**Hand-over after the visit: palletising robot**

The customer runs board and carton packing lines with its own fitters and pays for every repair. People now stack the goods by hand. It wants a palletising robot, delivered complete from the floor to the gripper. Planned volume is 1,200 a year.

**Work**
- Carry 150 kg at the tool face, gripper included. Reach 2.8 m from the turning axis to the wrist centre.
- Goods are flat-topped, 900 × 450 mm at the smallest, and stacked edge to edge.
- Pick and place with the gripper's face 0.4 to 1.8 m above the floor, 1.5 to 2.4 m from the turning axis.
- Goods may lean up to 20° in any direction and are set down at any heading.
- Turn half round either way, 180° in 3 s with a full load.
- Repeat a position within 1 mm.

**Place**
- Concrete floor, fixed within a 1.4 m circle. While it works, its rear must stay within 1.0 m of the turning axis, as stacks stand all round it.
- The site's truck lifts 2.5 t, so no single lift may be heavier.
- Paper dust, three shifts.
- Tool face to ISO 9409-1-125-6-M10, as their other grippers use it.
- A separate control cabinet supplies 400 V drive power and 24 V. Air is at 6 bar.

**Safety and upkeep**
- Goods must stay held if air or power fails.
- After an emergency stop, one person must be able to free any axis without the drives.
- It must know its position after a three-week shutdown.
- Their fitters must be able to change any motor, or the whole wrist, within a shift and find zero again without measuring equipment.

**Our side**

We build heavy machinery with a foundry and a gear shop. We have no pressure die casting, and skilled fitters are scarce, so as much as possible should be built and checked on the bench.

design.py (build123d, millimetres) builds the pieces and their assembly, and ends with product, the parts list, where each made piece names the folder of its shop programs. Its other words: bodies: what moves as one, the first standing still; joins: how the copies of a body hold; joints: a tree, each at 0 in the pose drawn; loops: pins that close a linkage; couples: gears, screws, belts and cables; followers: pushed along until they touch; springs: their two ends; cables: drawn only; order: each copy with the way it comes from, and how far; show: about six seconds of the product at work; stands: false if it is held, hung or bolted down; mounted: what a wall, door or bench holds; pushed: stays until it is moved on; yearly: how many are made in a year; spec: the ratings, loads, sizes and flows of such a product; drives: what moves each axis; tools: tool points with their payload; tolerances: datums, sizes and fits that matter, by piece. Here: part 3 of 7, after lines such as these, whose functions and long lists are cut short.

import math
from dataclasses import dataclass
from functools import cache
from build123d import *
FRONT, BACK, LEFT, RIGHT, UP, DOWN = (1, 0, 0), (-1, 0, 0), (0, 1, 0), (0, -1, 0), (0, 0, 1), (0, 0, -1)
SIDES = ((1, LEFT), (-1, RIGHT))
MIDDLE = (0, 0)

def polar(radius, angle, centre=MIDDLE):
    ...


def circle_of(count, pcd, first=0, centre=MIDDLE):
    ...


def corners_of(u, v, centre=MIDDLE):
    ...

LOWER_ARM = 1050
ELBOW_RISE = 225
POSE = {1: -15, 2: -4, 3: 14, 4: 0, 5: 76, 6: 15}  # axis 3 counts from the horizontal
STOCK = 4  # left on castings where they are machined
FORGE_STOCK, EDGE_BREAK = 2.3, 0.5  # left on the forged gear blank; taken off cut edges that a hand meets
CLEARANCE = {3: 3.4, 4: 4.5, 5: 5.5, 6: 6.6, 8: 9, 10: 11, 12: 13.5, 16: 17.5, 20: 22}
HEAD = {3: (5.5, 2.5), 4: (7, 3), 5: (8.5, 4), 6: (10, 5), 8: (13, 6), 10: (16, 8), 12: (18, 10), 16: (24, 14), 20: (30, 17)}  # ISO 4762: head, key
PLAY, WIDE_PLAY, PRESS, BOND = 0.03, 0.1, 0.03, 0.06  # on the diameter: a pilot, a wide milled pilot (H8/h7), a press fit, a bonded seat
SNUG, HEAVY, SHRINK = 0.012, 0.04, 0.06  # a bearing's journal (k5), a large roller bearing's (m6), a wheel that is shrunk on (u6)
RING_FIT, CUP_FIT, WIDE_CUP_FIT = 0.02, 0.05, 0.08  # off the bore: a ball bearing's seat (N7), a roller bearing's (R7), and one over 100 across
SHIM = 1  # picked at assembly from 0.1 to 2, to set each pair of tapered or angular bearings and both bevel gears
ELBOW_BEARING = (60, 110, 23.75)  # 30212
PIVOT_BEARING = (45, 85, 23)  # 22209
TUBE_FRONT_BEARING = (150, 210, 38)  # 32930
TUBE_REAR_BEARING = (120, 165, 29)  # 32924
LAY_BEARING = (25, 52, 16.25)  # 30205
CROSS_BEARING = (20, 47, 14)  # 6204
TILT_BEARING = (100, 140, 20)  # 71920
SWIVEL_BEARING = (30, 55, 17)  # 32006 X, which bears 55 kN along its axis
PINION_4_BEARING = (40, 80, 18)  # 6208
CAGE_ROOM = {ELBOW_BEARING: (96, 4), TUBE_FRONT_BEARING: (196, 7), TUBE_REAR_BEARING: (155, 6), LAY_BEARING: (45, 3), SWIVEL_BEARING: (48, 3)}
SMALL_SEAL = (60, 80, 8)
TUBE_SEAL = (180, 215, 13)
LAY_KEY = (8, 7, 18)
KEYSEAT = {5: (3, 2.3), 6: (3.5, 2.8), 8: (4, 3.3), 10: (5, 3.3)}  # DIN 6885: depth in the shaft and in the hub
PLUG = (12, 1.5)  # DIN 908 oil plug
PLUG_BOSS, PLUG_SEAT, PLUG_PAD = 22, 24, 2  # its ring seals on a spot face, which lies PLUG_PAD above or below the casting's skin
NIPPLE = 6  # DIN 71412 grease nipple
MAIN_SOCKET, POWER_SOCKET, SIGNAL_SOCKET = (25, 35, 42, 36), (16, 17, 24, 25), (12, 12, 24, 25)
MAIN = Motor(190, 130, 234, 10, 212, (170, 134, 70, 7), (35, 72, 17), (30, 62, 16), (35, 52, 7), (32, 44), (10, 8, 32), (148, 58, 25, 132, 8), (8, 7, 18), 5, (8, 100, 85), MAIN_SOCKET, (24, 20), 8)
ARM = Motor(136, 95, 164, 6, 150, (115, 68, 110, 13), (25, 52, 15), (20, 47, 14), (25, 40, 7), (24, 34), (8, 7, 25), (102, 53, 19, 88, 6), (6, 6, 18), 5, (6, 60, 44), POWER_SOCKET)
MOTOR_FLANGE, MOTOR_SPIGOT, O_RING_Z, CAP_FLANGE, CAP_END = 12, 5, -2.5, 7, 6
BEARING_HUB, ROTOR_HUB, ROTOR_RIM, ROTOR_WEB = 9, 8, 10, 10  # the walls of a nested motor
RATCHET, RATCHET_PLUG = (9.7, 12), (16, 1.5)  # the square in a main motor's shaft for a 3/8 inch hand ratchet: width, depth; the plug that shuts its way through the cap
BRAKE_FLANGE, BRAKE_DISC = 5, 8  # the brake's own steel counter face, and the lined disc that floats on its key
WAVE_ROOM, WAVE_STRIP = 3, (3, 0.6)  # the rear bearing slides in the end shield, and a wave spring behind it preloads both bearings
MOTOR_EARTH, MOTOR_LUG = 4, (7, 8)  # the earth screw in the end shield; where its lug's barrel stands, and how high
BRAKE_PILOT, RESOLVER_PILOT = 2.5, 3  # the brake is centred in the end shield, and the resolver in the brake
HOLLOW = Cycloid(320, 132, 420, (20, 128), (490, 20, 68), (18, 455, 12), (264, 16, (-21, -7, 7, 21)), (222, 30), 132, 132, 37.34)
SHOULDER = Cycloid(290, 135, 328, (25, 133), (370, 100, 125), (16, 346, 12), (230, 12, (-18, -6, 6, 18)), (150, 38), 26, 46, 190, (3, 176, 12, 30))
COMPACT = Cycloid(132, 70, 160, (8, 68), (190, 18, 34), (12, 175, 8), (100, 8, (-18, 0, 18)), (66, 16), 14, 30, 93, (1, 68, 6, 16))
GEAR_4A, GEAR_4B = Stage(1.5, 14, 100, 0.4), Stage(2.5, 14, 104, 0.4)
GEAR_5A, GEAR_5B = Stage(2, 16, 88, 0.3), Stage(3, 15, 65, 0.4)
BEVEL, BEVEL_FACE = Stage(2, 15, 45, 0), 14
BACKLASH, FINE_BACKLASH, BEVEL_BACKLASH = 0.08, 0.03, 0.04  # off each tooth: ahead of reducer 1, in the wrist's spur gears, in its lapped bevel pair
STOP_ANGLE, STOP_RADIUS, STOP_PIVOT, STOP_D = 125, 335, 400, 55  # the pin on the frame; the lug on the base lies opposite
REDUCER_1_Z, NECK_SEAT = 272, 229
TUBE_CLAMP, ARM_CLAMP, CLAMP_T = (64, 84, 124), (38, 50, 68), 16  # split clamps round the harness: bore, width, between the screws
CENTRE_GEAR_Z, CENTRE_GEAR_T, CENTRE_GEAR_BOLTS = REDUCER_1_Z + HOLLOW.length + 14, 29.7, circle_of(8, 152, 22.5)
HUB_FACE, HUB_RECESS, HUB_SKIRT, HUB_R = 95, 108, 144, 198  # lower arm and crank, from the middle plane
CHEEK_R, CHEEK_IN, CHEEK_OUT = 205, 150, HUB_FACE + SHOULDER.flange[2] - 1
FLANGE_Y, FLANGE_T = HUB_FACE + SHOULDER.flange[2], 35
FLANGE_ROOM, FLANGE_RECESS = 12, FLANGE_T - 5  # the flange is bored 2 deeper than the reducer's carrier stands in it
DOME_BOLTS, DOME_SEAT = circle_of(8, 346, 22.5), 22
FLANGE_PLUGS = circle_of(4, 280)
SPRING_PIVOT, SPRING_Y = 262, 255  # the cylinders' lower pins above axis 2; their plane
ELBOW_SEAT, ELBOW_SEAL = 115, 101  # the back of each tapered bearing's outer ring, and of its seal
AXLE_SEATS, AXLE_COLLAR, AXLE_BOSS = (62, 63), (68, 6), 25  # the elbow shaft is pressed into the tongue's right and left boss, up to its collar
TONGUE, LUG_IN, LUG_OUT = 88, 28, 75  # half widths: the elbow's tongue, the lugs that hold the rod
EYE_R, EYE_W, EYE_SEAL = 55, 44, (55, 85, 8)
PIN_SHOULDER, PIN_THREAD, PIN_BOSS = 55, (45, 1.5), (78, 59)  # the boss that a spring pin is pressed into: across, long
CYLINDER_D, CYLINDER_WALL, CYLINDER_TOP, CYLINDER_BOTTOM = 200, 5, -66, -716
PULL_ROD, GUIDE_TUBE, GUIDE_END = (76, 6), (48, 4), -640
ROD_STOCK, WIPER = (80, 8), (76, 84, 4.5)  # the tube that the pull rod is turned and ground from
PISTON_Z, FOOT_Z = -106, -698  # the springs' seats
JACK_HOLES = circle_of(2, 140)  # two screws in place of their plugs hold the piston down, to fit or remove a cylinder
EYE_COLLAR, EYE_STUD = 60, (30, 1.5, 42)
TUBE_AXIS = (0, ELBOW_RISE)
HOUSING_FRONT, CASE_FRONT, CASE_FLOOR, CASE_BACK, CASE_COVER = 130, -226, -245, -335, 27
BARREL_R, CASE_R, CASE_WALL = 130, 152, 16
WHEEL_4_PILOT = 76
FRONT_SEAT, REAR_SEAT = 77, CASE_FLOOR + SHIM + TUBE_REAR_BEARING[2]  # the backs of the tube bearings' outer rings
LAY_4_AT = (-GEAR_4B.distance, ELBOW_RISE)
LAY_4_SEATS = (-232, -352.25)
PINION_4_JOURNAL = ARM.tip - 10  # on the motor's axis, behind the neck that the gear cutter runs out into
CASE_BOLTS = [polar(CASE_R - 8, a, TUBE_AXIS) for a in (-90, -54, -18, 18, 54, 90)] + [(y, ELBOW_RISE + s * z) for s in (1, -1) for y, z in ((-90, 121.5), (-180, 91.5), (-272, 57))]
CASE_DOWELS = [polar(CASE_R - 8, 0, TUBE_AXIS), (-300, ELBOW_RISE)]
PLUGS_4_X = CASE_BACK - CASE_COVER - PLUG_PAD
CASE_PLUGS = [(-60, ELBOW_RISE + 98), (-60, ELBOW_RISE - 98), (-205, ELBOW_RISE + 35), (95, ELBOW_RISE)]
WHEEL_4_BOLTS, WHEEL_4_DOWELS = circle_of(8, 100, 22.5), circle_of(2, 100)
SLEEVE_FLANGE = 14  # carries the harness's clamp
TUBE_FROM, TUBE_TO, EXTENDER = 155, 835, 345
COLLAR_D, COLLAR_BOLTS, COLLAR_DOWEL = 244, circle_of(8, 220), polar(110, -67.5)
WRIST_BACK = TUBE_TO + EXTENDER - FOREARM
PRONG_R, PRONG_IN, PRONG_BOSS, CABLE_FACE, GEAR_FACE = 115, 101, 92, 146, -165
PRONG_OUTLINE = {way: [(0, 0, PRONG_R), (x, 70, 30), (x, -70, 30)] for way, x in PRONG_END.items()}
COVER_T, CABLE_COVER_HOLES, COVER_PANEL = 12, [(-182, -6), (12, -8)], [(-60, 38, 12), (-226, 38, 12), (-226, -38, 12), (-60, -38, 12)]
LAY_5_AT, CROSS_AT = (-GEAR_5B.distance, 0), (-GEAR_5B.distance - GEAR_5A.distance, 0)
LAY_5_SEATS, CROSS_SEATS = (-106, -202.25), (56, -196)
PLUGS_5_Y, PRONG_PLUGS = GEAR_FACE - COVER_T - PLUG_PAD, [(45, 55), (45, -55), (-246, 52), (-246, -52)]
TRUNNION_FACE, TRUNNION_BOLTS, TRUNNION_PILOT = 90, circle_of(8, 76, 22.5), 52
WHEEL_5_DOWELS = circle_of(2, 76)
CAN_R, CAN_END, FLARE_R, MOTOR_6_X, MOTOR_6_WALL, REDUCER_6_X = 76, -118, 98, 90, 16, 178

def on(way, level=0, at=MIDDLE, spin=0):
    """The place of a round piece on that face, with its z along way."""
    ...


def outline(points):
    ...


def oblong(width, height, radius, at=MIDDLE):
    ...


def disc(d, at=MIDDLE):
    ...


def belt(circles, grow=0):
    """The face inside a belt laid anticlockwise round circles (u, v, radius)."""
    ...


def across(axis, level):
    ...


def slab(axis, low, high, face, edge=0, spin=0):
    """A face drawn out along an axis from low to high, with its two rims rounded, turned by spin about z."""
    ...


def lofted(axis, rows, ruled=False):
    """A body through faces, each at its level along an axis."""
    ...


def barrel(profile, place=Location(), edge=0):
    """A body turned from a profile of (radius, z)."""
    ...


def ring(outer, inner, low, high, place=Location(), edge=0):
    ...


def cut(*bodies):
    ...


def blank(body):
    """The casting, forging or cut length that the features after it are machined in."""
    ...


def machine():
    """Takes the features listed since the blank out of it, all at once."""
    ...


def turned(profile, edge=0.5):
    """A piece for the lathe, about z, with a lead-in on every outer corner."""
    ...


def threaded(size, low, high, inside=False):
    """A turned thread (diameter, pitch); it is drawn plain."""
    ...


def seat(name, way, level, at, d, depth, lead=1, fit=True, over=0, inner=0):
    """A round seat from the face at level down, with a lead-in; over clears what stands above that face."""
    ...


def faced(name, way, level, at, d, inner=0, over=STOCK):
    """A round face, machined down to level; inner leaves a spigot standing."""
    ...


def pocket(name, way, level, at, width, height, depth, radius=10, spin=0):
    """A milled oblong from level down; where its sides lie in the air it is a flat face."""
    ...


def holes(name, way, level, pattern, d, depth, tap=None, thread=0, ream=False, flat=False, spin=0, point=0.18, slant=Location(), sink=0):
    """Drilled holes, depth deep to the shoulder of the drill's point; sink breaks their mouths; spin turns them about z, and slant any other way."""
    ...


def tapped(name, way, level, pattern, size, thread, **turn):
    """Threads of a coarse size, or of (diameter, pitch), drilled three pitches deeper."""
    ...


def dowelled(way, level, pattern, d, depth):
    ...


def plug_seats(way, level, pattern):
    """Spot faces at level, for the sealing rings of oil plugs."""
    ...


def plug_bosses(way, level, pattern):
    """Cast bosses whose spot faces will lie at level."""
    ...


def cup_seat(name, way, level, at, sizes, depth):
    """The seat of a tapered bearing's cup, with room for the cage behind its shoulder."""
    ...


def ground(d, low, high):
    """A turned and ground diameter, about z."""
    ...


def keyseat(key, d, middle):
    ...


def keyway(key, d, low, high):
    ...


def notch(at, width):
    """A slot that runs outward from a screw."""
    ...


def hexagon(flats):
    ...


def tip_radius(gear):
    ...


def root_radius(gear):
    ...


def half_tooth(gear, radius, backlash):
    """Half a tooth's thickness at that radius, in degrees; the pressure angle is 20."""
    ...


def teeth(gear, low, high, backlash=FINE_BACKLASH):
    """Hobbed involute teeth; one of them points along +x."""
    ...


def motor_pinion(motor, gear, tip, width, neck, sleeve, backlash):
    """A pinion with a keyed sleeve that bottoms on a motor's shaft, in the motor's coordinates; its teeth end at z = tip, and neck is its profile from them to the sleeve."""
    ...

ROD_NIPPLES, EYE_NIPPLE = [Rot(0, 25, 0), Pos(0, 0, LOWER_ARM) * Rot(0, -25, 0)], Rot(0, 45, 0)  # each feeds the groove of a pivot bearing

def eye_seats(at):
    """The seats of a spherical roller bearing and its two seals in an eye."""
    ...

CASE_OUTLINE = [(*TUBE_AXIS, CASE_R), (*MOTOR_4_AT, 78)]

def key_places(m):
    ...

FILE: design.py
@cache
def make_motor_shaft(m):
    steps = [(m.end[0] + SNUG, -MOTOR_SPIGOT - 1), (m.front[0] + SNUG, m.wall), (m.rotor_bore + 6, m.stack_from + m.nest), (m.rotor_bore - BOND, m.rear_from), (m.rear[0] + SNUG, m.brake_from), (m.brake[2] - PLAY, m.brake_to),
             (m.resolver[3] + SNUG, m.brake_to + m.resolver[2] + 1)]
    with BuildPart() as shaft:
        turned(stepped(m.tip, steps))
        tapped("pinion screw", DOWN, m.tip, [MIDDLE], m.pinion_screw[0], m.pinion_screw[1] - m.pinion_screw[2] + 3)
        if m is MAIN:
            end = m.brake_to + m.resolver[2] + 1
            holes("corners of the ratchet's square", UP, end, corners_of(4, 4), 3, RATCHET[1])
            pocket("ratchet's square", UP, end, MIDDLE, RATCHET[0], RATCHET[0], RATCHET[1], 1.5)
        for key, d, middle in zip((m.key, m.brake_key), (m.end[0], m.brake[2]), key_places(m)):
            keyseat(key, d, middle)
        machine()
    return shaft.part


def stepped(start, steps, bore=0):
    """The profile of a shaft that begins at z = start: each step is (diameter, the z where it ends)."""
    points = [(bore / 2, start)]
    for d, end in steps:
        points += [(d / 2, start), (d / 2, end)]
        start = end
    return points + [(bore / 2, start)]


@cache
def make_end_shield(m):
    front, floor, pilot, hub = m.rear_from, m.rear_to + WAVE_ROOM, m.stator[0] / 2, (m.rear[1] + RING_FIT) / 2
    with BuildPart() as shield:
        turned([(hub, front), (hub + 5, front), (hub + 5, m.length - 3), (pilot, m.length - 3), (pilot, m.length), (m.body / 2, m.length), (m.body / 2, m.brake_from),
                (hub - 4, m.brake_from), (hub - 4, floor), (hub, floor)])
        holes("cap screws", UP, m.brake_from, m.cap_bolts, CLEARANCE[m.cap_screw], 9)
        tapped("brake screws", UP, m.brake_from, m.brake_bolts, m.brake[4], 15)
        holes("way of the leads", UP, m.brake_from, [m.lead_way], 9, 12)
        tapped("earth screw", UP, m.brake_from, [m.earth], MOTOR_EARTH, 14)
        machine()
    return shield.part


@cache
def make_wave_spring(m):
    """One turn with a gap and three waves, which press 0.2 into the bearing's outer ring and into the end shield."""
    (width, thick), r = WAVE_STRIP, m.rear[1] / 2 - 0.5
    height = lambda angle: (WAVE_ROOM + 0.4 - thick) * (1 + math.cos(math.radians(3 * angle))) / 2 - 0.2
    strip = lambda angle: Rot(0, 0, angle) * (across("Y", 0) * oblong(width, thick, 0, (r - width / 2, height(angle) + thick / 2)))
    with BuildPart() as spring:
        loft([strip(angle) for angle in range(35, 386, 10)])
    return spring.part


@cache
def make_motor_lug():
    reach, height = MOTOR_LUG
    with BuildPart() as lug:
        add([slab("Z", 0, 1, belt([(0, 0, 4), (reach, 0, 2.4)])), ring(4.4, 0, 0, height, on(UP, 0, (reach, 0)))])
        cut(ring(CLEARANCE[MOTOR_EARTH], 0, 0, 1))
    return lug.part


def motor_cap_profile(m):
    inner = m.brake[0] / 2 + 1.5
    return [(inner, m.brake_from), (m.body / 2, m.brake_from), (m.body / 2, m.brake_from + CAP_FLANGE), (inner + 4.5, m.brake_from + CAP_FLANGE), (inner + 4.5, m.overall, 5), (0, m.overall),
            (0, m.overall - CAP_END), (inner, m.overall - CAP_END)]


@cache
def make_motor_cap(m):
    with BuildPart() as cap:
        turned(motor_cap_profile(m))
        holes("cap screws", DOWN, m.brake_from, m.cap_bolts, CLEARANCE[m.cap_screw], CAP_FLANGE)
        for at, socket in zip(m.sockets, (m.socket, SIGNAL_SOCKET)):
            tapped("socket", UP, m.overall, [at], (socket[0], 1.5), CAP_END + 3.5)
        if m is MAIN:
            tapped("way of the ratchet", UP, m.overall, [MIDDLE], RATCHET_PLUG, CAP_END + 3.5)
        machine()
    return cap.part


@cache
def make_stator(m):
    outer, bore, _, head = m.stator
    with BuildPart() as stack:
        add(ring(outer, bore, m.stack_from, m.stack_to, edge=0.6))
        cut(*[slab("Z", m.stack_from, m.stack_to, oblong(6, 2, 0, (bore / 2, 0)), 0, angle) for angle in range(0, 360, 360 // m.poles[0])])  # slot mouths
    return stack.part


@cache
def make_end_winding(m):
    outer, bore, _, head = m.stator
    return barrel([(bore / 2 + 2, 0), (outer / 2 - 5, 0), (outer / 2 - 5, head, 5), (bore / 2 + 2, head, 5)])


@cache
def make_rotor(m):
    with BuildPart() as rotor:
        add(ring(m.stator[1] - 1.6, m.rotor_bore, m.stack_from, m.stack_to, edge=0.6))
        cut(*[slab("Z", m.stack_from, m.stack_to, oblong(8, 2, 0, (m.stator[1] / 2, 0)), 0, angle) for angle in range(0, 360, 360 // m.poles[1])])  # between the magnets
        if m.nest:  # dished on both sides, down to a web, with a lead-in for the shaft
            hub, rim, deep = m.rotor_bore / 2 + ROTOR_HUB, m.stator[1] / 2 - ROTOR_RIM, (m.stator[2] - ROTOR_WEB) / 2
            dish = [(0, 0), (0, -m.nest - 1), (m.rotor_bore / 2, -m.nest - 1), (m.rotor_bore / 2 + 1, -m.nest), (hub, -m.nest), (hub, -deep, 4), (rim, -deep, 4), (rim, 0)]
            cut(barrel(dish, on(DOWN, m.stack_from)), barrel(dish, on(UP, m.stack_to)))
    return rotor.part


@cache
def make_brake_body(m):
    (outer, length, bore, pcd, screw), armature = m.brake, m.disc_from + BRAKE_DISC
    with BuildPart() as body:
        add([ring(outer, bore + 8, m.brake_from, m.disc_from), ring(m.rear[1] - 8 - PLAY, bore + 8, m.brake_from - BRAKE_PILOT, m.brake_from)])  # steel friction flange and its pilot
        add([ring(outer, bore + 12, armature + 6.3, m.brake_to, edge=1), ring(outer - 1, bore + 12, armature, armature + 6)])  # coil and armature plate
        add([ring(screw + 4, 0, m.disc_from, armature + 8, on(UP, 0, at)) for at in m.brake_bolts])
        cut(ring(m.resolver[0], 0, m.brake_to - RESOLVER_PILOT - 0.5, m.brake_to), *[ring(CLEARANCE[screw], 0, m.brake_from, m.brake_to, on(UP, 0, at)) for at in m.brake_bolts], *[ring(3, 0, -8, 0, on(UP, m.brake_to, at)) for at in m.resolver_bolts],
            slab("Z", m.brake_from, m.brake_to, oblong(32, 24, 4, (9, outer / 2))))  # the notch for the leads
    return body.part


@cache
def make_brake_disc(m):
    outer, length, bore, pcd, screw = m.brake
    with BuildPart() as rotor:
        add(barrel([(bore / 2, 0), (pcd / 2 - screw / 2 - 4, 0), (pcd / 2 - screw / 2 - 4, BRAKE_DISC), (bore / 2 + 5.5, BRAKE_DISC), (bore / 2 + 5.5, 24), (bore / 2, 24)], on(UP, m.disc_from), 0.5))
        cut(slab("Z", m.brake_from, m.brake_to, oblong(bore / 2 + KEYSEAT[m.brake_key[0]][1], m.brake_key[0], 0, ((bore / 2 + KEYSEAT[m.brake_key[0]][1]) / 2, 0))))
    return rotor.part


@cache
def make_resolver_stator(sizes):
    outer, gap, length, _, pcd = sizes
    with BuildPart() as stator:
        add([ring(outer, gap, 0, length), slab("Z", 0, 3, belt([(0, 0, outer / 2 + 1.5), (pcd / 2, 0.0, 5)])), slab("Z", 0, 3, belt([(0, 0, outer / 2 + 1.5), (-pcd / 2, 0.0, 5)]))])
        add(ring(outer - PLAY, gap + 6, -RESOLVER_PILOT, 0))
        cut(ring(gap, 0, 0, 3), *[ring(CLEARANCE[3], 0, 0, 3, on(UP, 0, at)) for at in circle_of(2, pcd)])
    return stator.part


@cache
def make_resolver_rotor(sizes):
    return ring(sizes[1] - 0.8, sizes[3], 0, sizes[2], edge=0.6)


@cache
def make_ratchet_plug():
    with BuildPart() as plug:
        add([ring(RATCHET_PLUG[0], 0, -CAP_END, 0), ring(21, 0, 0, 3)])
        cut(slab("Z", -3, 3, hexagon(8)))
    return plug.part


@cache
def make_socket(size):
    stub, barrel_d = size[:2]
    with BuildPart() as socket:
        add([ring(stub, 0, -CAP_END, 0), slab("Z", 0, 4, hexagon(max(stub + 4, barrel_d + 1))), ring(barrel_d, 0, 4, 15)])
    return socket.part


@cache
def make_angle_plug(size):
    _, d, reach, height = size
    with BuildPart() as plug:
        add([barrel([(d / 2, 6), (d / 2 + 2.5, 6), (d / 2 + 2.5, 17), (d / 2 + 1, 17), (d / 2 + 1, height + d / 2 + 1, d / 4), (0, height + d / 2 + 1), (0, 15), (d / 2, 15)]),
             ring(min(d - 2, 26), 0, 0, reach, on(FRONT, 0, (0, height)), 1)])
    return plug.part


# ================================================================ reducers
def post_section(c, grow):
    """The section of one of the carrier's three posts."""
    inner, outer, half = c.sleeve / 2 + 10, c.carrier / 2 - 15, c.post_bolts[2][-1] + 7
    if c is COMPACT:
        inner, outer = 28, 55
    points = [polar(inner - grow, 60), polar(c.shafts[0] / 2 + 12 - grow, 60 - half + 8 - grow), polar(outer + grow, 60 - half - grow / 2), polar((outer + grow) / math.cos(math.radians(half / 2)), 60 - half / 2),
              polar((outer + grow) / math.cos(math.radians(half / 2)), 60 + half / 2), polar(outer + grow, 60 + half + grow / 2), polar(c.shafts[0] / 2 + 12 - grow, 60 + half - 8 + grow)]
    return outline([(*p, 4) for p in points])


def planet_zone(c):
    return (c.length - 16, c.length - 2) if c is HOLLOW else (3, 3 + c.length // 10)


def planet_radius(c):
    return c.shafts[0] / 2 - c.sun / 2 - 0.5


@cache
def make_reducer_case(c):
    bore, (flange, low, high) = c.carrier / 2 + 0.05, c.flange
    with BuildPart() as case:
        add(barrel([(bore, c.case[0]), *([(c.spigot / 2, c.case[0]), (c.spigot / 2, low)] * (low > c.case[0])), (flange / 2, low), (flange / 2, high), (c.spigot / 2, high), (c.spigot / 2, c.case[1]), (bore, c.case[1]),
                    (bore, c.length - c.plate - 0.05), (bore - 3, c.length - c.plate - 0.05), (bore - 3, c.plate + 0.05), (bore, c.plate + 0.05)], edge=0.8))
        add([ring(c.carrier / 50, 0, c.plate + 1, c.length - c.plate - 1, on(UP, 0, at)) for at in circle_of(40, 2 * bore - 5)])  # ring of pins
        cut(*[ring(CLEARANCE[c.case_bolts[2]], 0, low, high, on(UP, 0, at)) for at in c.rim])
    return case.part

@cache
def make_reducer_carrier(c):
    screw = c.post_bolts[1]
    with BuildPart() as carrier:
        add([ring(c.carrier, 0, 0, c.plate, edge=1), ring(c.carrier, 0, c.length - c.plate, c.length, edge=1), *[slab("Z", c.plate, c.length - c.plate, post_section(c, 0), 0, angle) for angle in (0, 120, 240)]])
        low, high = planet_zone(c)
        rooms = [ring(c.sleeve + 0.1, 0, 0, c.length), *[ring(c.sleeve + 6.1, 0, 9.95, 18.05)] * (c is HOLLOW)]
        for at in circle_of(3, c.shafts[0]):
            rooms += [ring(c.shafts[1], 0, 0, c.length, on(UP, 0, at)), ring(2 * planet_radius(c) + 3, 0, *((low, c.length) if c is HOLLOW else (0, high)), on(UP, 0, at))]
        for at in c.posts:
            rooms += [ring(screw, 0, 0, 2 * screw, on(UP, 0, at))] if c is not SHOULDER else [ring(CLEARANCE[screw], 0, 0, c.length, on(UP, 0, at)), ring(HEAD[screw][0] + 2, 0, c.length - screw - 2, c.length, on(UP, 0, at))]
        cut(*rooms, *[ring(c.pins[2], 0, 0, c.pins[3] / 2 + 1, on(UP, 0, at)) for at in c.dowels])
    return carrier.part


@cache
def make_cycloid_disc(c):
    thick = (c.length - 2 * c.plate) / 2 - 1
    with BuildPart() as plate:
        add(ring(c.carrier - 6 - c.carrier / 50, c.sleeve + 6, 0, thick))
        cut(*[slab("Z", 0, thick, post_section(c, 2), 0, angle) for angle in (0, 120, 240)], *[ring(c.shafts[1] + 6, 0, 0, thick, on(UP, 0, at)) for at in circle_of(3, c.shafts[0])])
    return plate.part


@cache
def make_eccentric_shaft(c):
    low, high = planet_zone(c)
    with BuildPart() as shaft:
        add([ring(c.shafts[1], 0, 2, c.length - 1), ring(2 * planet_radius(c), 0, low, high), ring(c.shafts[1] + 6, 0, c.plate, c.length - c.plate)])
    return shaft.part


@cache
def make_reducer_input(c, m=None):
    with BuildPart() as gear:
        if c is HOLLOW:
            top = CENTRE_GEAR_Z - REDUCER_1_Z
            add(barrel([(54, 10), (c.sleeve / 2 + 3, 10), (c.sleeve / 2 + 3, 18), (c.sleeve / 2, 18), (c.sleeve / 2, c.length + 0.05), (86, c.length + 0.05), (86, top), (65 - PLAY / 2, top), (65 - PLAY / 2, top + 8), (54, top + 8)], edge=0.5))
            cut(*[ring(8, 0, c.length + 0.05, top, on(UP, 0, at)) for at in CENTRE_GEAR_BOLTS])
        else:
            mouth = MOTOR_FACE[c] - MOTOR_SPIGOT - 2
            floor, head, screw = MOTOR_FACE[c] + m.tip, MOTOR_FACE[c] + m.pinion_head, m.pinion_screw[0]
            hole, sunk = CLEARANCE[screw] / 2, HEAD[screw][0] / 2 + 0.5
            add(barrel([(hole, head), (sunk, head), (sunk, 2), (c.sun / 2, 2), (c.sun / 2, floor - 6), (c.sleeve / 2, floor - 6), (c.sleeve / 2, mouth), (m.end[0] / 2, mouth), (m.end[0] / 2, floor), (hole, floor)], edge=0.5))
            top = m.end[0] / 2 + KEYSEAT[m.key[0]][1]
            cut(slab("Z", floor, mouth, oblong(top, m.key[0], 0, (top / 2, 0))))
    return gear.part


MOTOR_FACE = {SHOULDER: FLANGE_Y + FLANGE_T - HUB_FACE, COMPACT: REDUCER_6_X - MOTOR_6_X}  # from each reducer's output face


# ================================================================ motor flanges and domes of axes 2 and 3
@cache
def motor_flange_casting():
    top = FLANGE_T + STOCK
    return barrel([(60, FLANGE_ROOM - STOCK), (159, FLANGE_ROOM - STOCK), (160, -STOCK), (CHEEK_R - 4, -STOCK), (CHEEK_R - 4.6, top), (157, top), (155, FLANGE_RECESS), (125, FLANGE_RECESS), (123, top), (60, top)])


@cache
def make_motor_flange():
    with BuildPart() as flange:
        blank(motor_flange_casting())
        plug_seats(UP, FLANGE_RECESS - PLUG_PAD, FLANGE_PLUGS)
        tapped("oil plugs", UP, FLANGE_RECESS - PLUG_PAD, FLANGE_PLUGS, PLUG, 20)
        faced("reducer face", DOWN, 0, MIDDLE, 2 * CHEEK_R, inner=310)
        seat("reducer pilot", DOWN, 0, MIDDLE, SHOULDER.spigot + WIDE_PLAY, FLANGE_ROOM)
        faced("dome face", UP, FLANGE_T, MIDDLE, 2 * CHEEK_R, inner=304)
        faced("motor face", UP, FLANGE_T, MIDDLE, 256)
        seat("motor pilot", UP, FLANGE_T, MIDDLE, MAIN.spigot, FLANGE_T - FLANGE_ROOM + 1)
        holes("reducer screws", UP, FLANGE_T, SHOULDER.rim, CLEARANCE[12], FLANGE_T)
        tapped("motor screws", UP, FLANGE_T, MAIN.bolts, MAIN.bolt, 15.5)
        tapped("dome screws", UP, FLANGE_T, DOME_BOLTS, 8, 18)
        machine()
    return flange.part


DOME_H, DOME_OPENING, DOME_WAY, DOME_NOTCH, NOTCH_PAD = 140, 208, 30, 25, (-198, -182)


def dome_notch(width, foot):
    """Open to the rim, so that the dome lifts off the motor's leads"""
    return outline([(width / 2, foot), (width / 2, DOME_WAY + width / 2, width / 2), (-width / 2, DOME_WAY + width / 2, width / 2), (-width / 2, foot)])


@cache
def dome_casting():
    with BuildPart() as dome:
        add(barrel([(189, -3), (198, -3), (195, 26, 60), (172, 88, 110), (116, DOME_H, 10), (DOME_OPENING / 2, DOME_H, 2), (DOME_OPENING / 2 + 0.3, DOME_H - 7), (113, DOME_H - 7, 6), (166.5, 84, 104), (188, 25, 54)]))
        inside = barrel([(0, -3), (195, -3), (192, 26, 57), (169, 86, 107), (110, DOME_H - 3), (0, DOME_H - 3)])
        add([slab("Z", -3, 110, notch(at, 34)) & inside for at in DOME_BOLTS])
        add(slab("X", *NOTCH_PAD, dome_notch(DOME_NOTCH + 14, -3)))
        cut(*[slab("Z", DOME_SEAT + 1.5, 130, notch(at, 22)) for at in DOME_BOLTS], slab("X", -205, -175, dome_notch(DOME_NOTCH, -5)))
    return dome.part


@cache
def make_dome():
    with BuildPart() as dome:
        blank(dome_casting())
        faced("rim", DOWN, 0, MIDDLE, 404, over=3)
        holes("spot faces", UP, DOME_SEAT + 2, DOME_BOLTS, 16, 2, flat=True)
        holes("screw holes", UP, DOME_SEAT, DOME_BOLTS, CLEARANCE[8], DOME_SEAT)
        machine()
    return dome.part


@cache
def make_dome_grommet():
    """It slides into the notch, with a lip on each side of the wall, and the motor flange shuts it in."""
    outer, inner = NOTCH_PAD
    with BuildPart() as grommet:
        add([slab("X", outer, inner, dome_notch(DOME_NOTCH, 0)), *[slab("X", x, x + 2.5, dome_notch(DOME_NOTCH + 5, 0)) for x in (outer - 2.5, inner)]])
        cut(slab("X", outer - 3, inner + 3, disc(DOME_NOTCH - 3.6, (0, DOME_WAY))))
    return grommet.part


# ================================================================ pins, shafts and their small parts
@cache
def make_stop_pin():
    with BuildPart() as pin:
        turned([(0, -186), (STOP_D / 2, -186, 6), (STOP_D / 2, 26, -8), (0, 26)])
        holes("axle", FRONT, STOP_D / 2 + 1, [MIDDLE], 16.1, STOP_D + 2, ream=True)
        machine()
    return pin.part


def pivot_end(z):
    """The steps of a shaft that carries a spherical bearing whose middle is at z, then a spacer and a lock nut; a collar keeps the inner seal in its eye."""
    return [(PIN_SHOULDER + 2.5, z - 23), (PIN_SHOULDER, z - PIVOT_BEARING[2] / 2), (PIVOT_BEARING[0], z + 36)]


@cache
def make_spring_pin():
    with BuildPart() as pin:  # z counts from the robot's middle plane
        turned(stepped(CHEEK_OUT - PIN_BOSS[1], [(PIN_SHOULDER + SHRINK, CHEEK_OUT), (PIN_SHOULDER + 8, CHEEK_OUT + 8)] + pivot_end(SPRING_Y)), 1)
        threaded(PIN_THREAD, SPRING_Y + 21, SPRING_Y + 36)
        tapped("for a puller", UP, SPRING_Y + 36, [MIDDLE], 16, 24)
        machine()
    return pin.part


ELBOW_NUT = ELBOW_SEAT + ELBOW_BEARING[2] + 1


@cache
def make_elbow_shaft():
    end = [(ELBOW_BEARING[0] - PLAY, ELBOW_NUT + 13)] + pivot_end(SPRING_Y)
    right = [(r, -z) for r, z in stepped(TONGUE, end)[:0:-1]]
    left = stepped(-TONGUE, [(AXLE_SEATS[0] + HEAVY, AXLE_BOSS), (AXLE_SEATS[1] + HEAVY, TONGUE), (AXLE_COLLAR[0], TONGUE + AXLE_COLLAR[1])] + end)[1:]
    with BuildPart() as shaft:  # z counts from the robot's middle plane
        turned(right + left, 1)
        for side, _ in SIDES:
            threaded((ELBOW_BEARING[0], 2), *sorted((side * (ELBOW_NUT - 1), side * (ELBOW_NUT + 13))))
            threaded(PIN_THREAD, *sorted((side * (SPRING_Y + 21), side * (SPRING_Y + 36))))
    return shaft.part


@cache
def make_rod_shaft():
    with BuildPart() as shaft:
        turned(stepped(-LUG_OUT - 14, [(PIVOT_BEARING[0], PIVOT_BEARING[2] / 2), (PIN_SHOULDER, LUG_IN), (PIN_SHOULDER + PRESS, LUG_OUT), (68, LUG_OUT + 8)]), 1)
        threaded(PIN_THREAD, -LUG_OUT - 14, -LUG_OUT + 1)
    return shaft.part


@cache
def make_spacer(length):
    with BuildPart() as spacer:
        turned(stepped(0, [(PIN_SHOULDER - PLAY, length)], PIVOT_BEARING[0] + PLAY), 0.8)
    return spacer.part


EYE_SPACER, ROD_SPACER = 23 - PIVOT_BEARING[2] / 2, LUG_OUT + 1 - PIVOT_BEARING[2] / 2


@cache
def make_eye_seal():
    with BuildPart() as seal:
        turned(stepped(0, [(EYE_SEAL[1] + HEAVY, EYE_SEAL[2])], EYE_SEAL[0] + 0.4), 0.8)
    return seal.part


# ================================================================ spring cylinders
@cache
def eye_forging():
    half, end = EYE_W / 2 + 2, -EYE_COLLAR - EYE_STUD[2] - 2
    with BuildPart() as eye:
        add(barrel([(0, -half), (EYE_R - 2, -half, 3), (EYE_R + 1, 0), (EYE_R - 2, half, 3), (0, half)], on(LEFT)))
        cut(*[barrel([(0, 4), (30, 4, 4), (34, half + 1), (0, half + 1)], on(way)) for _, way in SIDES])
        add(barrel([(0, end - 3), (17.5, end - 3), (17.5, -EYE_COLLAR - 4), (21, -EYE_COLLAR - 2), (21, -EYE_R + 12), (0, -EYE_R + 12)]))
        cut(slab("X", -25, 25, outline([(-25, end + 1.5), (0, end - 1.5), (25, end + 1.5), (25, end - 5), (-25, end - 5)])))  # draft on the stud's end
    return eye.part


@cache
def make_cylinder_eye():
    end = -EYE_COLLAR - EYE_STUD[2]
    with BuildPart() as eye:
        blank(eye_forging())
        faced("end of the stud", DOWN, end, MIDDLE, 46, over=6)
        seat("stud", DOWN, end, MIDDLE, 46, EYE_STUD[2], lead=0, inner=EYE_STUD[0])
        threaded(EYE_STUD[:2], end, -EYE_COLLAR - 3)
        eye_seats(MIDDLE)
        tapped("grease nipple", FRONT, EYE_R + 1, [MIDDLE], NIPPLE, 12, slant=EYE_NIPPLE)
        machine()
    return eye.part


TUBE_TOP, TUBE_BOTTOM, TUBE_BORE = CYLINDER_TOP - 10, CYLINDER_BOTTOM + 10, CYLINDER_D - 2 * CYLINDER_WALL
ROD_TOP, ROD_THREAD, GUIDE_RING, CLAMP_RING_BOLTS = PISTON_Z + 20, (68, 2), (90, 15), circle_of(4, 106, 45)
SWIVEL_Z = CYLINDER_BOTTOM + 4


@cache
def make_cylinder_head():
    r = EYE_STUD[0] / 2
    with BuildPart() as head:
        turned([(r, -104), (GUIDE_TUBE[0] / 2 - GUIDE_TUBE[1] - 0.1, -104), (GUIDE_TUBE[0] / 2 - GUIDE_TUBE[1] - 0.1, TUBE_TOP - 6), (TUBE_BORE / 2 - 0.2, TUBE_TOP - 6), (TUBE_BORE / 2 - 0.2, TUBE_TOP),
                (CYLINDER_D / 2, TUBE_TOP, 0), (CYLINDER_D / 2, CYLINDER_TOP, 5), (34, CYLINDER_TOP), (28, -EYE_COLLAR), (r, -EYE_COLLAR)], 0.8)
        threaded(EYE_STUD[:2], -104, -EYE_COLLAR, inside=True)
        tapped("jacking screws", UP, CYLINDER_TOP, JACK_HOLES, PLUG, 19)
        machine()
    return head.part


@cache
def make_cylinder_tube():
    with BuildPart() as tube:
        blank(ring(CYLINDER_D, TUBE_BORE, TUBE_BOTTOM, TUBE_TOP))
        holes("vent", FRONT, CYLINDER_D / 2, [(0, TUBE_BOTTOM + 36)], 10, 8)
        machine()
    return tube.part


@cache
def make_cylinder_foot():
    with BuildPart() as foot:
        turned([(GUIDE_RING[0] / 2, CYLINDER_BOTTOM), (CYLINDER_D / 2, CYLINDER_BOTTOM, 4), (CYLINDER_D / 2, TUBE_BOTTOM, 0), (TUBE_BORE / 2 - 0.2, TUBE_BOTTOM), (TUBE_BORE / 2 - 0.2, FOOT_Z), (40, FOOT_Z),
                (40, CYLINDER_BOTTOM + GUIDE_RING[1]), (GUIDE_RING[0] / 2, CYLINDER_BOTTOM + GUIDE_RING[1])], 0.8)
        tapped("clamp ring screws", DOWN, CYLINDER_BOTTOM, CLAMP_RING_BOLTS, 5, 11)
        machine()
    return foot.part


@cache
def make_guide_ring():
    with BuildPart() as bush:
        outer, bore, top, floor = (GUIDE_RING[0] + PRESS) / 2, PULL_ROD[0] / 2 + 0.1, CYLINDER_BOTTOM + GUIDE_RING[1], CYLINDER_BOTTOM + WIPER[2]  # 0.12 of play are left on the plated rod
        turned([(WIPER[1] / 2, CYLINDER_BOTTOM), (outer, CYLINDER_BOTTOM), (outer, top), (bore, top), (bore, floor), (WIPER[1] / 2, floor)])
    return bush.part


@cache
def make_wiper():
    r, outer, height = WIPER[0] / 2, WIPER[1] / 2, WIPER[2]
    return barrel([(r, 1), (r + 2, 2), (r + 2, 0), (outer, 0), (outer, height), (r + 1, height), (r, 1.8)])


@cache
def make_clamp_ring():
    with BuildPart() as plate:
        with BuildSketch():
            Circle(62)
            Circle(40, mode=Mode.SUBTRACT)
            with Locations(*CLAMP_RING_BOLTS):
                Circle(CLEARANCE[5] / 2, mode=Mode.SUBTRACT)
        extrude(amount=4)
    return plate.part


@cache
def make_guide_tube():
    with BuildPart() as tube:
        add(ring(GUIDE_TUBE[0], GUIDE_TUBE[0] - 2 * GUIDE_TUBE[1], GUIDE_END + 10, TUBE_TOP - 6))
    return tube.part


@cache
def make_guide_bush():
    r, bore = PULL_ROD[0] / 2 - PULL_ROD[1] - 0.25, GUIDE_TUBE[0] / 2 + 0.05  # the rod's bore is as drawn, 0.35 each way, which leaves 0.15 of play at least
    with BuildPart() as bush:
        turned([(18, GUIDE_END), (r, GUIDE_END, -1.5), (r, GUIDE_END + 45, -1.5), (bore, GUIDE_END + 45), (bore, GUIDE_END + 10), (18, GUIDE_END + 10)])
    return bush.part


@cache
def make_pull_rod():
    with BuildPart() as rod:
        blank(ring(ROD_STOCK[0], ROD_STOCK[0] - 2 * ROD_STOCK[1], CYLINDER_BOTTOM, ROD_TOP))
        ground(PULL_ROD[0], CYLINDER_BOTTOM, ROD_TOP)
        seat("thread for the rod end", DOWN, CYLINDER_BOTTOM, MIDDLE, ROD_THREAD[0], 28, lead=0)
        threaded(ROD_THREAD, CYLINDER_BOTTOM, CYLINDER_BOTTOM + 23, inside=True)
        machine()
    return rod.part


@cache
def make_piston():
    with BuildPart() as piston:
        turned(stepped(PISTON_Z, [(TUBE_BORE - 4, ROD_TOP - 4)], PULL_ROD[0] + 0.2), 1)
        holes("seats of the jacking screws", UP, ROD_TOP - 4, JACK_HOLES, PLUG[0] + 1, 3, point=0.3)  # they also keep the rod from turning while its end is tightened
        machine()
    return piston.part


@cache
def make_rod_end():
    r, top, bore = ROD_THREAD[0] / 2, CYLINDER_BOTTOM + 20, (SWIVEL_BEARING[1] - CUP_FIT) / 2
    throat = EYE_STUD[0] / 2 + 2  # narrower than the bearing and its nut, which can't pull through
    cage, floor = CAGE_ROOM[SWIVEL_BEARING][0] / 2, SWIVEL_Z - CAGE_ROOM[SWIVEL_BEARING][1]
    with BuildPart() as end:
        turned([(throat, CYLINDER_BOTTOM - 11.5), (PULL_ROD[0] / 2, CYLINDER_BOTTOM - 11.5), (PULL_ROD[0] / 2, CYLINDER_BOTTOM), (r - 1.5, CYLINDER_BOTTOM), (r - 1.5, CYLINDER_BOTTOM + 4), (r, CYLINDER_BOTTOM + 4, 0), (r, top, -1.2),
                (bore, top), (bore, SWIVEL_Z), (cage, SWIVEL_Z, -0.3), (cage, floor), (throat, floor)], 0.8)
        threaded(ROD_THREAD, CYLINDER_BOTTOM + 4, top)
        for way in (FRONT, BACK):
            holes("for a pin spanner", way, way[0] * PULL_ROD[0] / 2, [(0, CYLINDER_BOTTOM - 6)], 6, 7)
        machine()
    return end.part


def spring_length(angle):
    """Between a cylinder's two pivots, with axis 2 at that angle."""
    return math.dist(polar(LOWER_ARM, 90 - angle), (0, SPRING_PIVOT))


DRAWN_OUT = spring_length(POSE[2]) - spring_length(0)
SPRING_FITTED = PISTON_Z - DRAWN_OUT - FOOT_Z


@cache
def make_spring(sizes):
    with BuildPart() as spring:
        add(ring(sizes[1], sizes[1] - 2 * sizes[0], 0, SPRING_FITTED))
    return spring.part


# ================================================================ axis 4: z of the round pieces is x of the upper arm
SHAFT_4_BORE = 68
WHEEL_4_TEETH, WHEEL_4_SEAT, LAY_4_WHEEL = (-316, -282), -302, (-268.25, LAY_4_SEATS[0] - LAY_BEARING[2])
WHEEL_4_BORE, WHEEL_4_HUB, WHEEL_4_RECESS = 66, 136, 200
WHEEL_4_TOP, WHEEL_4_SEAL, WHEEL_4_PARTING = CASE_FLOOR + 6, WHEEL_4_SEAT + 9, sum(WHEEL_4_TEETH) / 2  # the pilot's end, the floor of the seal's seat, and where the forging dies meet
WHEEL_4_DRAFT = {"rim": 1.7, "hub": 4, "bore": 8, "recess": 2}  # how far each forged wall leans: over 5 degrees outside and 7 inside
WHEEL_4_FILLET = 6


@cache
def tube_shaft_casting():
    return barrel([(SHAFT_4_BORE / 2, CASE_FLOOR - 3), (63, CASE_FLOOR - 3), (64.5, 66, 3), (78, 67), (79, 111, 3), (93, 112), (94, 130, 3), (125, 130), (125.5, TUBE_FROM + 3), (SHAFT_4_BORE / 2, TUBE_FROM + 3)])


@cache
def make_tube_shaft():
    bearing = FRONT_SEAT + TUBE_FRONT_BEARING[2]
    with BuildPart() as shaft:
        turned(stepped(CASE_FLOOR, [(TUBE_REAR_BEARING[0], REAR_SEAT + 12), (122, FRONT_SEAT - 6), (TUBE_FRONT_BEARING[0] + HEAVY, bearing), (TUBE_SEAL[0], HOUSING_FRONT + 3), (COLLAR_D, TUBE_FROM)], WHEEL_4_PILOT)[:-1]
               + [(75, TUBE_FROM), (75, TUBE_FROM - 6), (SHAFT_4_BORE / 2, TUBE_FROM - 6, -2), (SHAFT_4_BORE / 2, CASE_FLOOR + 12, 0), (WHEEL_4_PILOT / 2, CASE_FLOOR + 8)], 1)
        tapped("gear screws", DOWN, CASE_FLOOR, WHEEL_4_BOLTS, 10, 26)
        tapped("collar screws", UP, TUBE_FROM, COLLAR_BOLTS, 12, 26)
        dowelled(DOWN, CASE_FLOOR, WHEEL_4_DOWELS, 10, 13)
        dowelled(UP, TUBE_FROM, [COLLAR_DOWEL], 10, 13)
        machine()
    return shaft.part


@cache
def wheel_4_forging():
    low, high, top, floor = WHEEL_4_TEETH[0] - FORGE_STOCK, WHEEL_4_TEETH[1] + FORGE_STOCK, WHEEL_4_TOP + FORGE_STOCK, WHEEL_4_SEAT - FORGE_STOCK
    r, hub, bore, recess, lean = tip_radius(GEAR_4B.large) + FORGE_STOCK, WHEEL_4_HUB / 2 + FORGE_STOCK, WHEEL_4_BORE / 2 - FORGE_STOCK, WHEEL_4_RECESS / 2 - FORGE_STOCK, WHEEL_4_DRAFT
    return barrel([(recess, low, 5), (r, low, 5), (r + lean["rim"], WHEEL_4_PARTING), (r, high, 5), (hub + lean["hub"], high, WHEEL_4_FILLET), (hub, top, 5), (bore, top, 5),
                   (bore - lean["bore"], WHEEL_4_PARTING), (bore - lean["bore"] + 1, floor, 4), (recess - lean["recess"], floor, WHEEL_4_FILLET)])


@cache
def make_wheel_4():
    low, high = WHEEL_4_TEETH
    r, pilot, hub, bore, recess = tip_radius(GEAR_4B.large), (WHEEL_4_PILOT - PLAY) / 2, WHEEL_4_HUB / 2, WHEEL_4_BORE / 2, WHEEL_4_RECESS / 2
    with BuildPart() as wheel:
        turned([(recess, low), (r, low), (r, high), (hub, high, 2), (hub, CASE_FLOOR), (pilot, CASE_FLOOR), (pilot, WHEEL_4_TOP), (bore, WHEEL_4_TOP), (bore, WHEEL_4_SEAL), (SMALL_SEAL[1] / 2, WHEEL_4_SEAL),
                (SMALL_SEAL[1] / 2, WHEEL_4_SEAT), (recess, WHEEL_4_SEAT, 2)], 1)
        holes("screw holes", UP, CASE_FLOOR, WHEEL_4_BOLTS, CLEARANCE[10], CASE_FLOOR - WHEEL_4_SEAT)
        dowelled(UP, CASE_FLOOR, WHEEL_4_DOWELS, 10, 13)
        teeth(GEAR_4B.large, low, high)
        machine()
    return wheel.part


LAY_SEAT, LAY_4_KEY = 28, sum(LAY_4_WHEEL) / 2


@cache
def make_layshaft_4():
    low, high, neck = WHEEL_4_TEETH[0] - 2, WHEEL_4_TEETH[1] + 2, 30.5
    with BuildPart() as shaft:
        turned(stepped(LAY_4_SEATS[1] + 1, [(LAY_BEARING[0] + SNUG, LAY_4_SEATS[1] + LAY_BEARING[2]), (neck, low), (2 * tip_radius(GEAR_4B.small), high), (neck, LAY_4_WHEEL[0]), (LAY_SEAT + SHRINK, LAY_4_WHEEL[1]),
                                            (LAY_BEARING[0] + SNUG, LAY_4_SEATS[0] - 1)]))
        keyseat(LAY_KEY, LAY_SEAT, LAY_4_KEY)
        teeth(GEAR_4B.small, low, high)
        machine()
    return shaft.part


def lay_wheel(gear, low, high, rim):
    """A keyed wheel whose hub reaches from low to high and whose teeth lie within rim."""
    r, hub = tip_radius(gear), 19
    with BuildPart() as wheel:
        turned([(LAY_SEAT / 2, low), (hub, low), (hub, rim[0]), (r, rim[0]), (r, rim[1]), (hub + 6, rim[1]), (hub + 6, high - 1), (hub, high - 1), (hub, high), (LAY_SEAT / 2, high)], 0.6)
        keyway(LAY_KEY, LAY_SEAT, low, high)
        teeth(gear, *rim)
        machine()
    return wheel.part


@cache
def make_lay_wheel_4():
    return lay_wheel(GEAR_4A.large, *LAY_4_WHEEL, (LAY_4_WHEEL[0] + 1, LAY_4_WHEEL[1] - 3))


@cache
def make_pinion_4():
    """It has a bearing of its own in the elbow housing, 34 from the mesh. Its teeth are case-hardened, and crowned by 0.01; they are drawn straight"""
    low, journal = PINION_4_JOURNAL, (PINION_4_BEARING[0] + SNUG) / 2
    neck = [(root_radius(GEAR_4A.small) - 0.25, low, 1.5), (journal, low), (journal, low + PINION_4_BEARING[2])]
    return motor_pinion(ARM, GEAR_4A.small, ARM.pinion_head, 19, neck, 46, FINE_BACKLASH)


def cover_body(axis, level, way, shape, rows):
    """A cast cover that stands on level: rows of (height, inset) give it its draft and its rounded edge."""
    return lofted(axis, [(level + sum(way) * height, belt(shape, -inset)) for height, inset in rows], ruled=True)


@cache
def gear_cover_4_casting():
    with BuildPart() as cover:
        add(cover_body("X", CASE_BACK, BACK, CASE_OUTLINE, [(-3, 0), (11, 0.4), (13, 2), (13.5, 15), (CASE_COVER - 5, 18), (CASE_COVER - 1.5, 22), (CASE_COVER, 28)]))
        cut(cover_body("X", CASE_BACK, BACK, CASE_OUTLINE, [(-4, 24), (16, 26), (19, 30)]))
        add([barrel([(0, -3), (d / 2, -3), (d / 2 + 1, 20), (0, 20)], on(BACK, CASE_BACK, at)) for d, at in ((84, TUBE_AXIS), (72, LAY_4_AT))])
        add(plug_bosses(BACK, PLUGS_4_X, CASE_PLUGS))
    return cover.part


@cache
def make_gear_cover_4():
    with BuildPart() as cover:
        blank(gear_cover_4_casting())
        plug_seats(BACK, PLUGS_4_X, CASE_PLUGS)
        tapped("oil plugs", BACK, PLUGS_4_X, CASE_PLUGS, PLUG, 14)
        pocket("joint face", FRONT, CASE_BACK + 4, (-80, ELBOW_RISE), 490, 2 * CASE_R + 14, 4, 40)
        cup_seat("layshaft bearing seat", FRONT, CASE_BACK, LAY_4_AT, LAY_BEARING, CASE_BACK - LAY_4_SEATS[1] + SHIM)
        seat("cable sleeve", FRONT, CASE_BACK, TUBE_AXIS, SMALL_SEAL[0], CASE_COVER + 1)
        dowelled(FRONT, CASE_BACK, CASE_DOWELS, 6, 9)
        holes("spot faces", BACK, CASE_BACK - 15, CASE_BOLTS, 12, 4, flat=True)
        holes("screw holes", BACK, CASE_BACK - 11, CASE_BOLTS, CLEARANCE[6], 11)
        machine()
    return cover.part


@cache
def make_cable_sleeve():
    back, r = CASE_BACK - CASE_COVER, SMALL_SEAL[0] / 2
    with BuildPart() as sleeve:
        turned([(24, back - SLEEVE_FLANGE, 3), (44, back - SLEEVE_FLANGE), (44, back), (r + PRESS, back), (r + PRESS, CASE_BACK), (r, CASE_BACK), (r, WHEEL_4_SEAT + 16, -1.5), (24, WHEEL_4_SEAT + 16, 2)])
        tapped("clamp screws", DOWN, back - SLEEVE_FLANGE, circle_of(2, ARM_CLAMP[2]), 6, 11)
        machine()
    return sleeve.part


# ================================================================ axis 5: z of the round pieces points out of the prong
# Its spur gears are case-hardened (flanks endure 1500 MPa, reversed roots 650): the last pair bears 1220 and 290 MPa at the rated torque.
WHEEL_5_TEETH, WHEEL_5_SEAT, TRUNNION_SEAT, LAY_5_WHEEL = (123, 163), 131, 116, (164, -LAY_5_SEATS[1] - LAY_BEARING[2])
BEVEL_SEAT, BEVEL_HUB, LAY_5_KEY = 26, (16, 46), sum(LAY_5_WHEEL) / 2 + 1


def trunnion_profile(bore, shim=0):
    pilot, r, top = TRUNNION_PILOT / 2 - PLAY / 2, (TILT_BEARING[0] + SNUG) / 2, PRONG_IN + TILT_BEARING[2] + shim
    return [(bore, TRUNNION_FACE - 5), (pilot, TRUNNION_FACE - 5), (pilot, TRUNNION_FACE), (r, TRUNNION_FACE, -1.5), (r, top), (TILT_BEARING[0] / 2 + 6, top)]


@cache
def make_wheel_5():
    (low, high), r = WHEEL_5_TEETH, tip_radius(GEAR_5B.large)
    with BuildPart() as wheel:
        turned(trunnion_profile(0) + [(TILT_BEARING[0] / 2 + 6, low), (r, low), (r, high), (78, high), (74, WHEEL_5_SEAT + 6, 2), (48, WHEEL_5_SEAT + 6), (48, WHEEL_5_SEAT), (0, WHEEL_5_SEAT)], 0.8)
        holes("screw holes", DOWN, TRUNNION_FACE, TRUNNION_BOLTS, CLEARANCE[10], WHEEL_5_SEAT - TRUNNION_FACE)
        dowelled(DOWN, TRUNNION_FACE, WHEEL_5_DOWELS, 8, 12)
        teeth(GEAR_5B.large, low, high)
        machine()
    return wheel.part


@cache
def make_cable_trunnion():
    with BuildPart() as trunnion:
        turned(trunnion_profile(22, SHIM) + [(TILT_BEARING[0] / 2 + 6, 127), (47, 127), (47, TRUNNION_SEAT), (22, TRUNNION_SEAT, 5)], 0.8)
        holes("screw holes", DOWN, TRUNNION_FACE, TRUNNION_BOLTS, CLEARANCE[10], TRUNNION_SEAT - TRUNNION_FACE)
        machine()
    return trunnion.part


@cache
def make_layshaft_5():
    start = -LAY_5_SEATS[0] + LAY_BEARING[2]
    with BuildPart() as shaft:
        turned(stepped(-LAY_5_SEATS[0] + 1, [(LAY_BEARING[0] + SNUG, start), (32, WHEEL_5_TEETH[0]), (2 * tip_radius(GEAR_5B.small), LAY_5_WHEEL[0]), (LAY_SEAT + SHRINK, LAY_5_WHEEL[1]), (LAY_BEARING[0] + SNUG, -LAY_5_SEATS[1] - 1)]))
        keyseat(LAY_KEY, LAY_SEAT, LAY_5_KEY)
        teeth(GEAR_5B.small, WHEEL_5_TEETH[0], LAY_5_WHEEL[0])
        machine()
    return shaft.part

@cache
def make_lay_wheel_5():
    return lay_wheel(GEAR_5A.large, *LAY_5_WHEEL, (LAY_5_WHEEL[0] + 1, LAY_5_WHEEL[0] + 15))


@cache
def make_cross_shaft():
    low, high, end = LAY_5_WHEEL[0], LAY_5_WHEEL[0] + 16, -CROSS_SEATS[1]
    with BuildPart() as shaft:
        turned(stepped(-CROSS_SEATS[0] - CROSS_BEARING[2] + 1, [(CROSS_BEARING[0] + SNUG, SHIM - CROSS_SEATS[0]), (25, BEVEL_HUB[0]), (BEVEL_SEAT + PRESS, BEVEL_HUB[1]), (34, low - 20), (27, low), (2 * tip_radius(GEAR_5A.small), high),
                                                               (27, end - CROSS_BEARING[2] - SHIM), (CROSS_BEARING[0] + SNUG, end - 1)]))
        keyseat(ARM.key, BEVEL_SEAT, sum(BEVEL_HUB) / 2)
        teeth(GEAR_5A.small, low, high)
        machine()
    return shaft.part


def bevel_teeth(count, mate):
    """The root cone's two corners and the straight teeth of a bevel gear whose apex is the origin and whose back lies toward +z."""
    cone, module = math.atan2(count, mate), BEVEL.module
    length, twin = module * math.hypot(count, mate) / 2, (module, count / math.cos(cone), 0)
    toe, pitch = 1 - BEVEL_FACE / length, module * twin[1] / 2

    def point(radius, side, scale):  # the tooth of the twin spur gear, wound onto the back cone
        r, z = length * math.sin(cone) + (radius - pitch) * math.cos(cone), length * math.cos(cone) - (radius - pitch) * math.sin(cone)
        return Vector(r, r * math.tan(math.radians(side * half_tooth(twin, radius, BEVEL_BACKLASH)) / math.cos(cone)), z) * scale

    radii = [pitch + module * k for k in (-1.5, -0.8, -0.3, 0.3, 1)]
    tooth = Solid.make_loft([Wire.make_polygon([point(r, side, scale) for side in (-1, 1) for r in radii[::-side]]) for scale in (toe + 0.002, 0.998)], True)
    heel = point(pitch - 1.25 * module, 0, 1)
    return (heel.X * toe, heel.Z * toe), (heel.X, heel.Z), [tooth.moved(Rot(0, 0, 360 * k / count)) for k in range(count)]


@cache
def make_bevel_wheel():
    toe, heel, row = bevel_teeth(BEVEL.wheel, BEVEL.pinion)
    top = BEVEL_SEAT / 2 + KEYSEAT[ARM.key[0]][1]
    with BuildPart() as wheel:
        add([barrel([toe, heel, (heel[0] - 2, heel[1] + 6), (23, heel[1] + 6), (23, BEVEL_HUB[1]), (BEVEL_SEAT / 2, BEVEL_HUB[1], -0.6), (BEVEL_SEAT / 2, BEVEL_HUB[0]), (toe[0] - 1.3, BEVEL_HUB[0])]), *row])
        cut(slab("Z", 0, BEVEL_HUB[1], oblong(top, ARM.key[0], 0, (top / 2, 0))))
    return wheel.part


@cache
def make_bevel_pinion():
    toe, heel, row = bevel_teeth(BEVEL.pinion, BEVEL.wheel)
    d, face, hole = ARM.end[0], CROSS_AT[0] - WRIST_BACK, CLEARANCE[ARM.pinion_screw[0]] / 2
    mouth, floor, head, top = face - MOTOR_SPIGOT - 3, face + ARM.tip - SHIM, face + ARM.pinion_head, d / 2 + KEYSEAT[ARM.key[0]][1]
    with BuildPart() as pinion:
        add([barrel([(hole, head), (toe[0] - 1.6, head), toe, heel, (heel[0] - 1.2, heel[1] + 0.4), (heel[0] - 1.2, heel[1] + 6), (20, floor - 8), (20, mouth), (d / 2, mouth, -0.6), (d / 2, floor), (hole, floor)]), *row])
        cut(slab("Z", floor, mouth, oblong(top, ARM.key[0], 0, (top / 2, 0))))
    return pinion.part


GEAR_HOOD, HOOD_ROOM, HOOD_TOP = [(*LAY_5_AT, 99), (*CROSS_AT, 40)], 17, 28


@cache
def gear_cover_5_casting():
    shape = PRONG_OUTLINE[RIGHT]
    with BuildPart() as cover:
        add(cover_body("Y", GEAR_FACE, RIGHT, shape, [(-3, 0), (COVER_T - 4, 0.3), (COVER_T - 1, 2), (COVER_T, 6)]))
        add(cover_body("Y", GEAR_FACE, RIGHT, GEAR_HOOD, [(6, 0), (HOOD_ROOM + 5, 0.6), (HOOD_ROOM + 8.5, 2.5), (HOOD_TOP, 7)]))  # a stiff hood over the first pair of gears
        add([barrel([(0, HOOD_ROOM + 2), (d / 2 + 2, HOOD_ROOM + 2), (d / 2, height, 4), (0, height)], on(RIGHT, GEAR_FACE, at)) for d, height, at in ((70, 48, LAY_5_AT), (60, 38, CROSS_AT))])
        add(plug_bosses(RIGHT, PLUGS_5_Y, PRONG_PLUGS))
        cut(cover_body("Y", GEAR_FACE, RIGHT, shape, [(-4, 15), (3, 16), (5, 19)]))
        cut(cover_body("Y", GEAR_FACE, RIGHT, GEAR_HOOD, [(-5, 6.5), (HOOD_ROOM - 2, 7.2), (HOOD_ROOM, 9)]))
    return cover.part
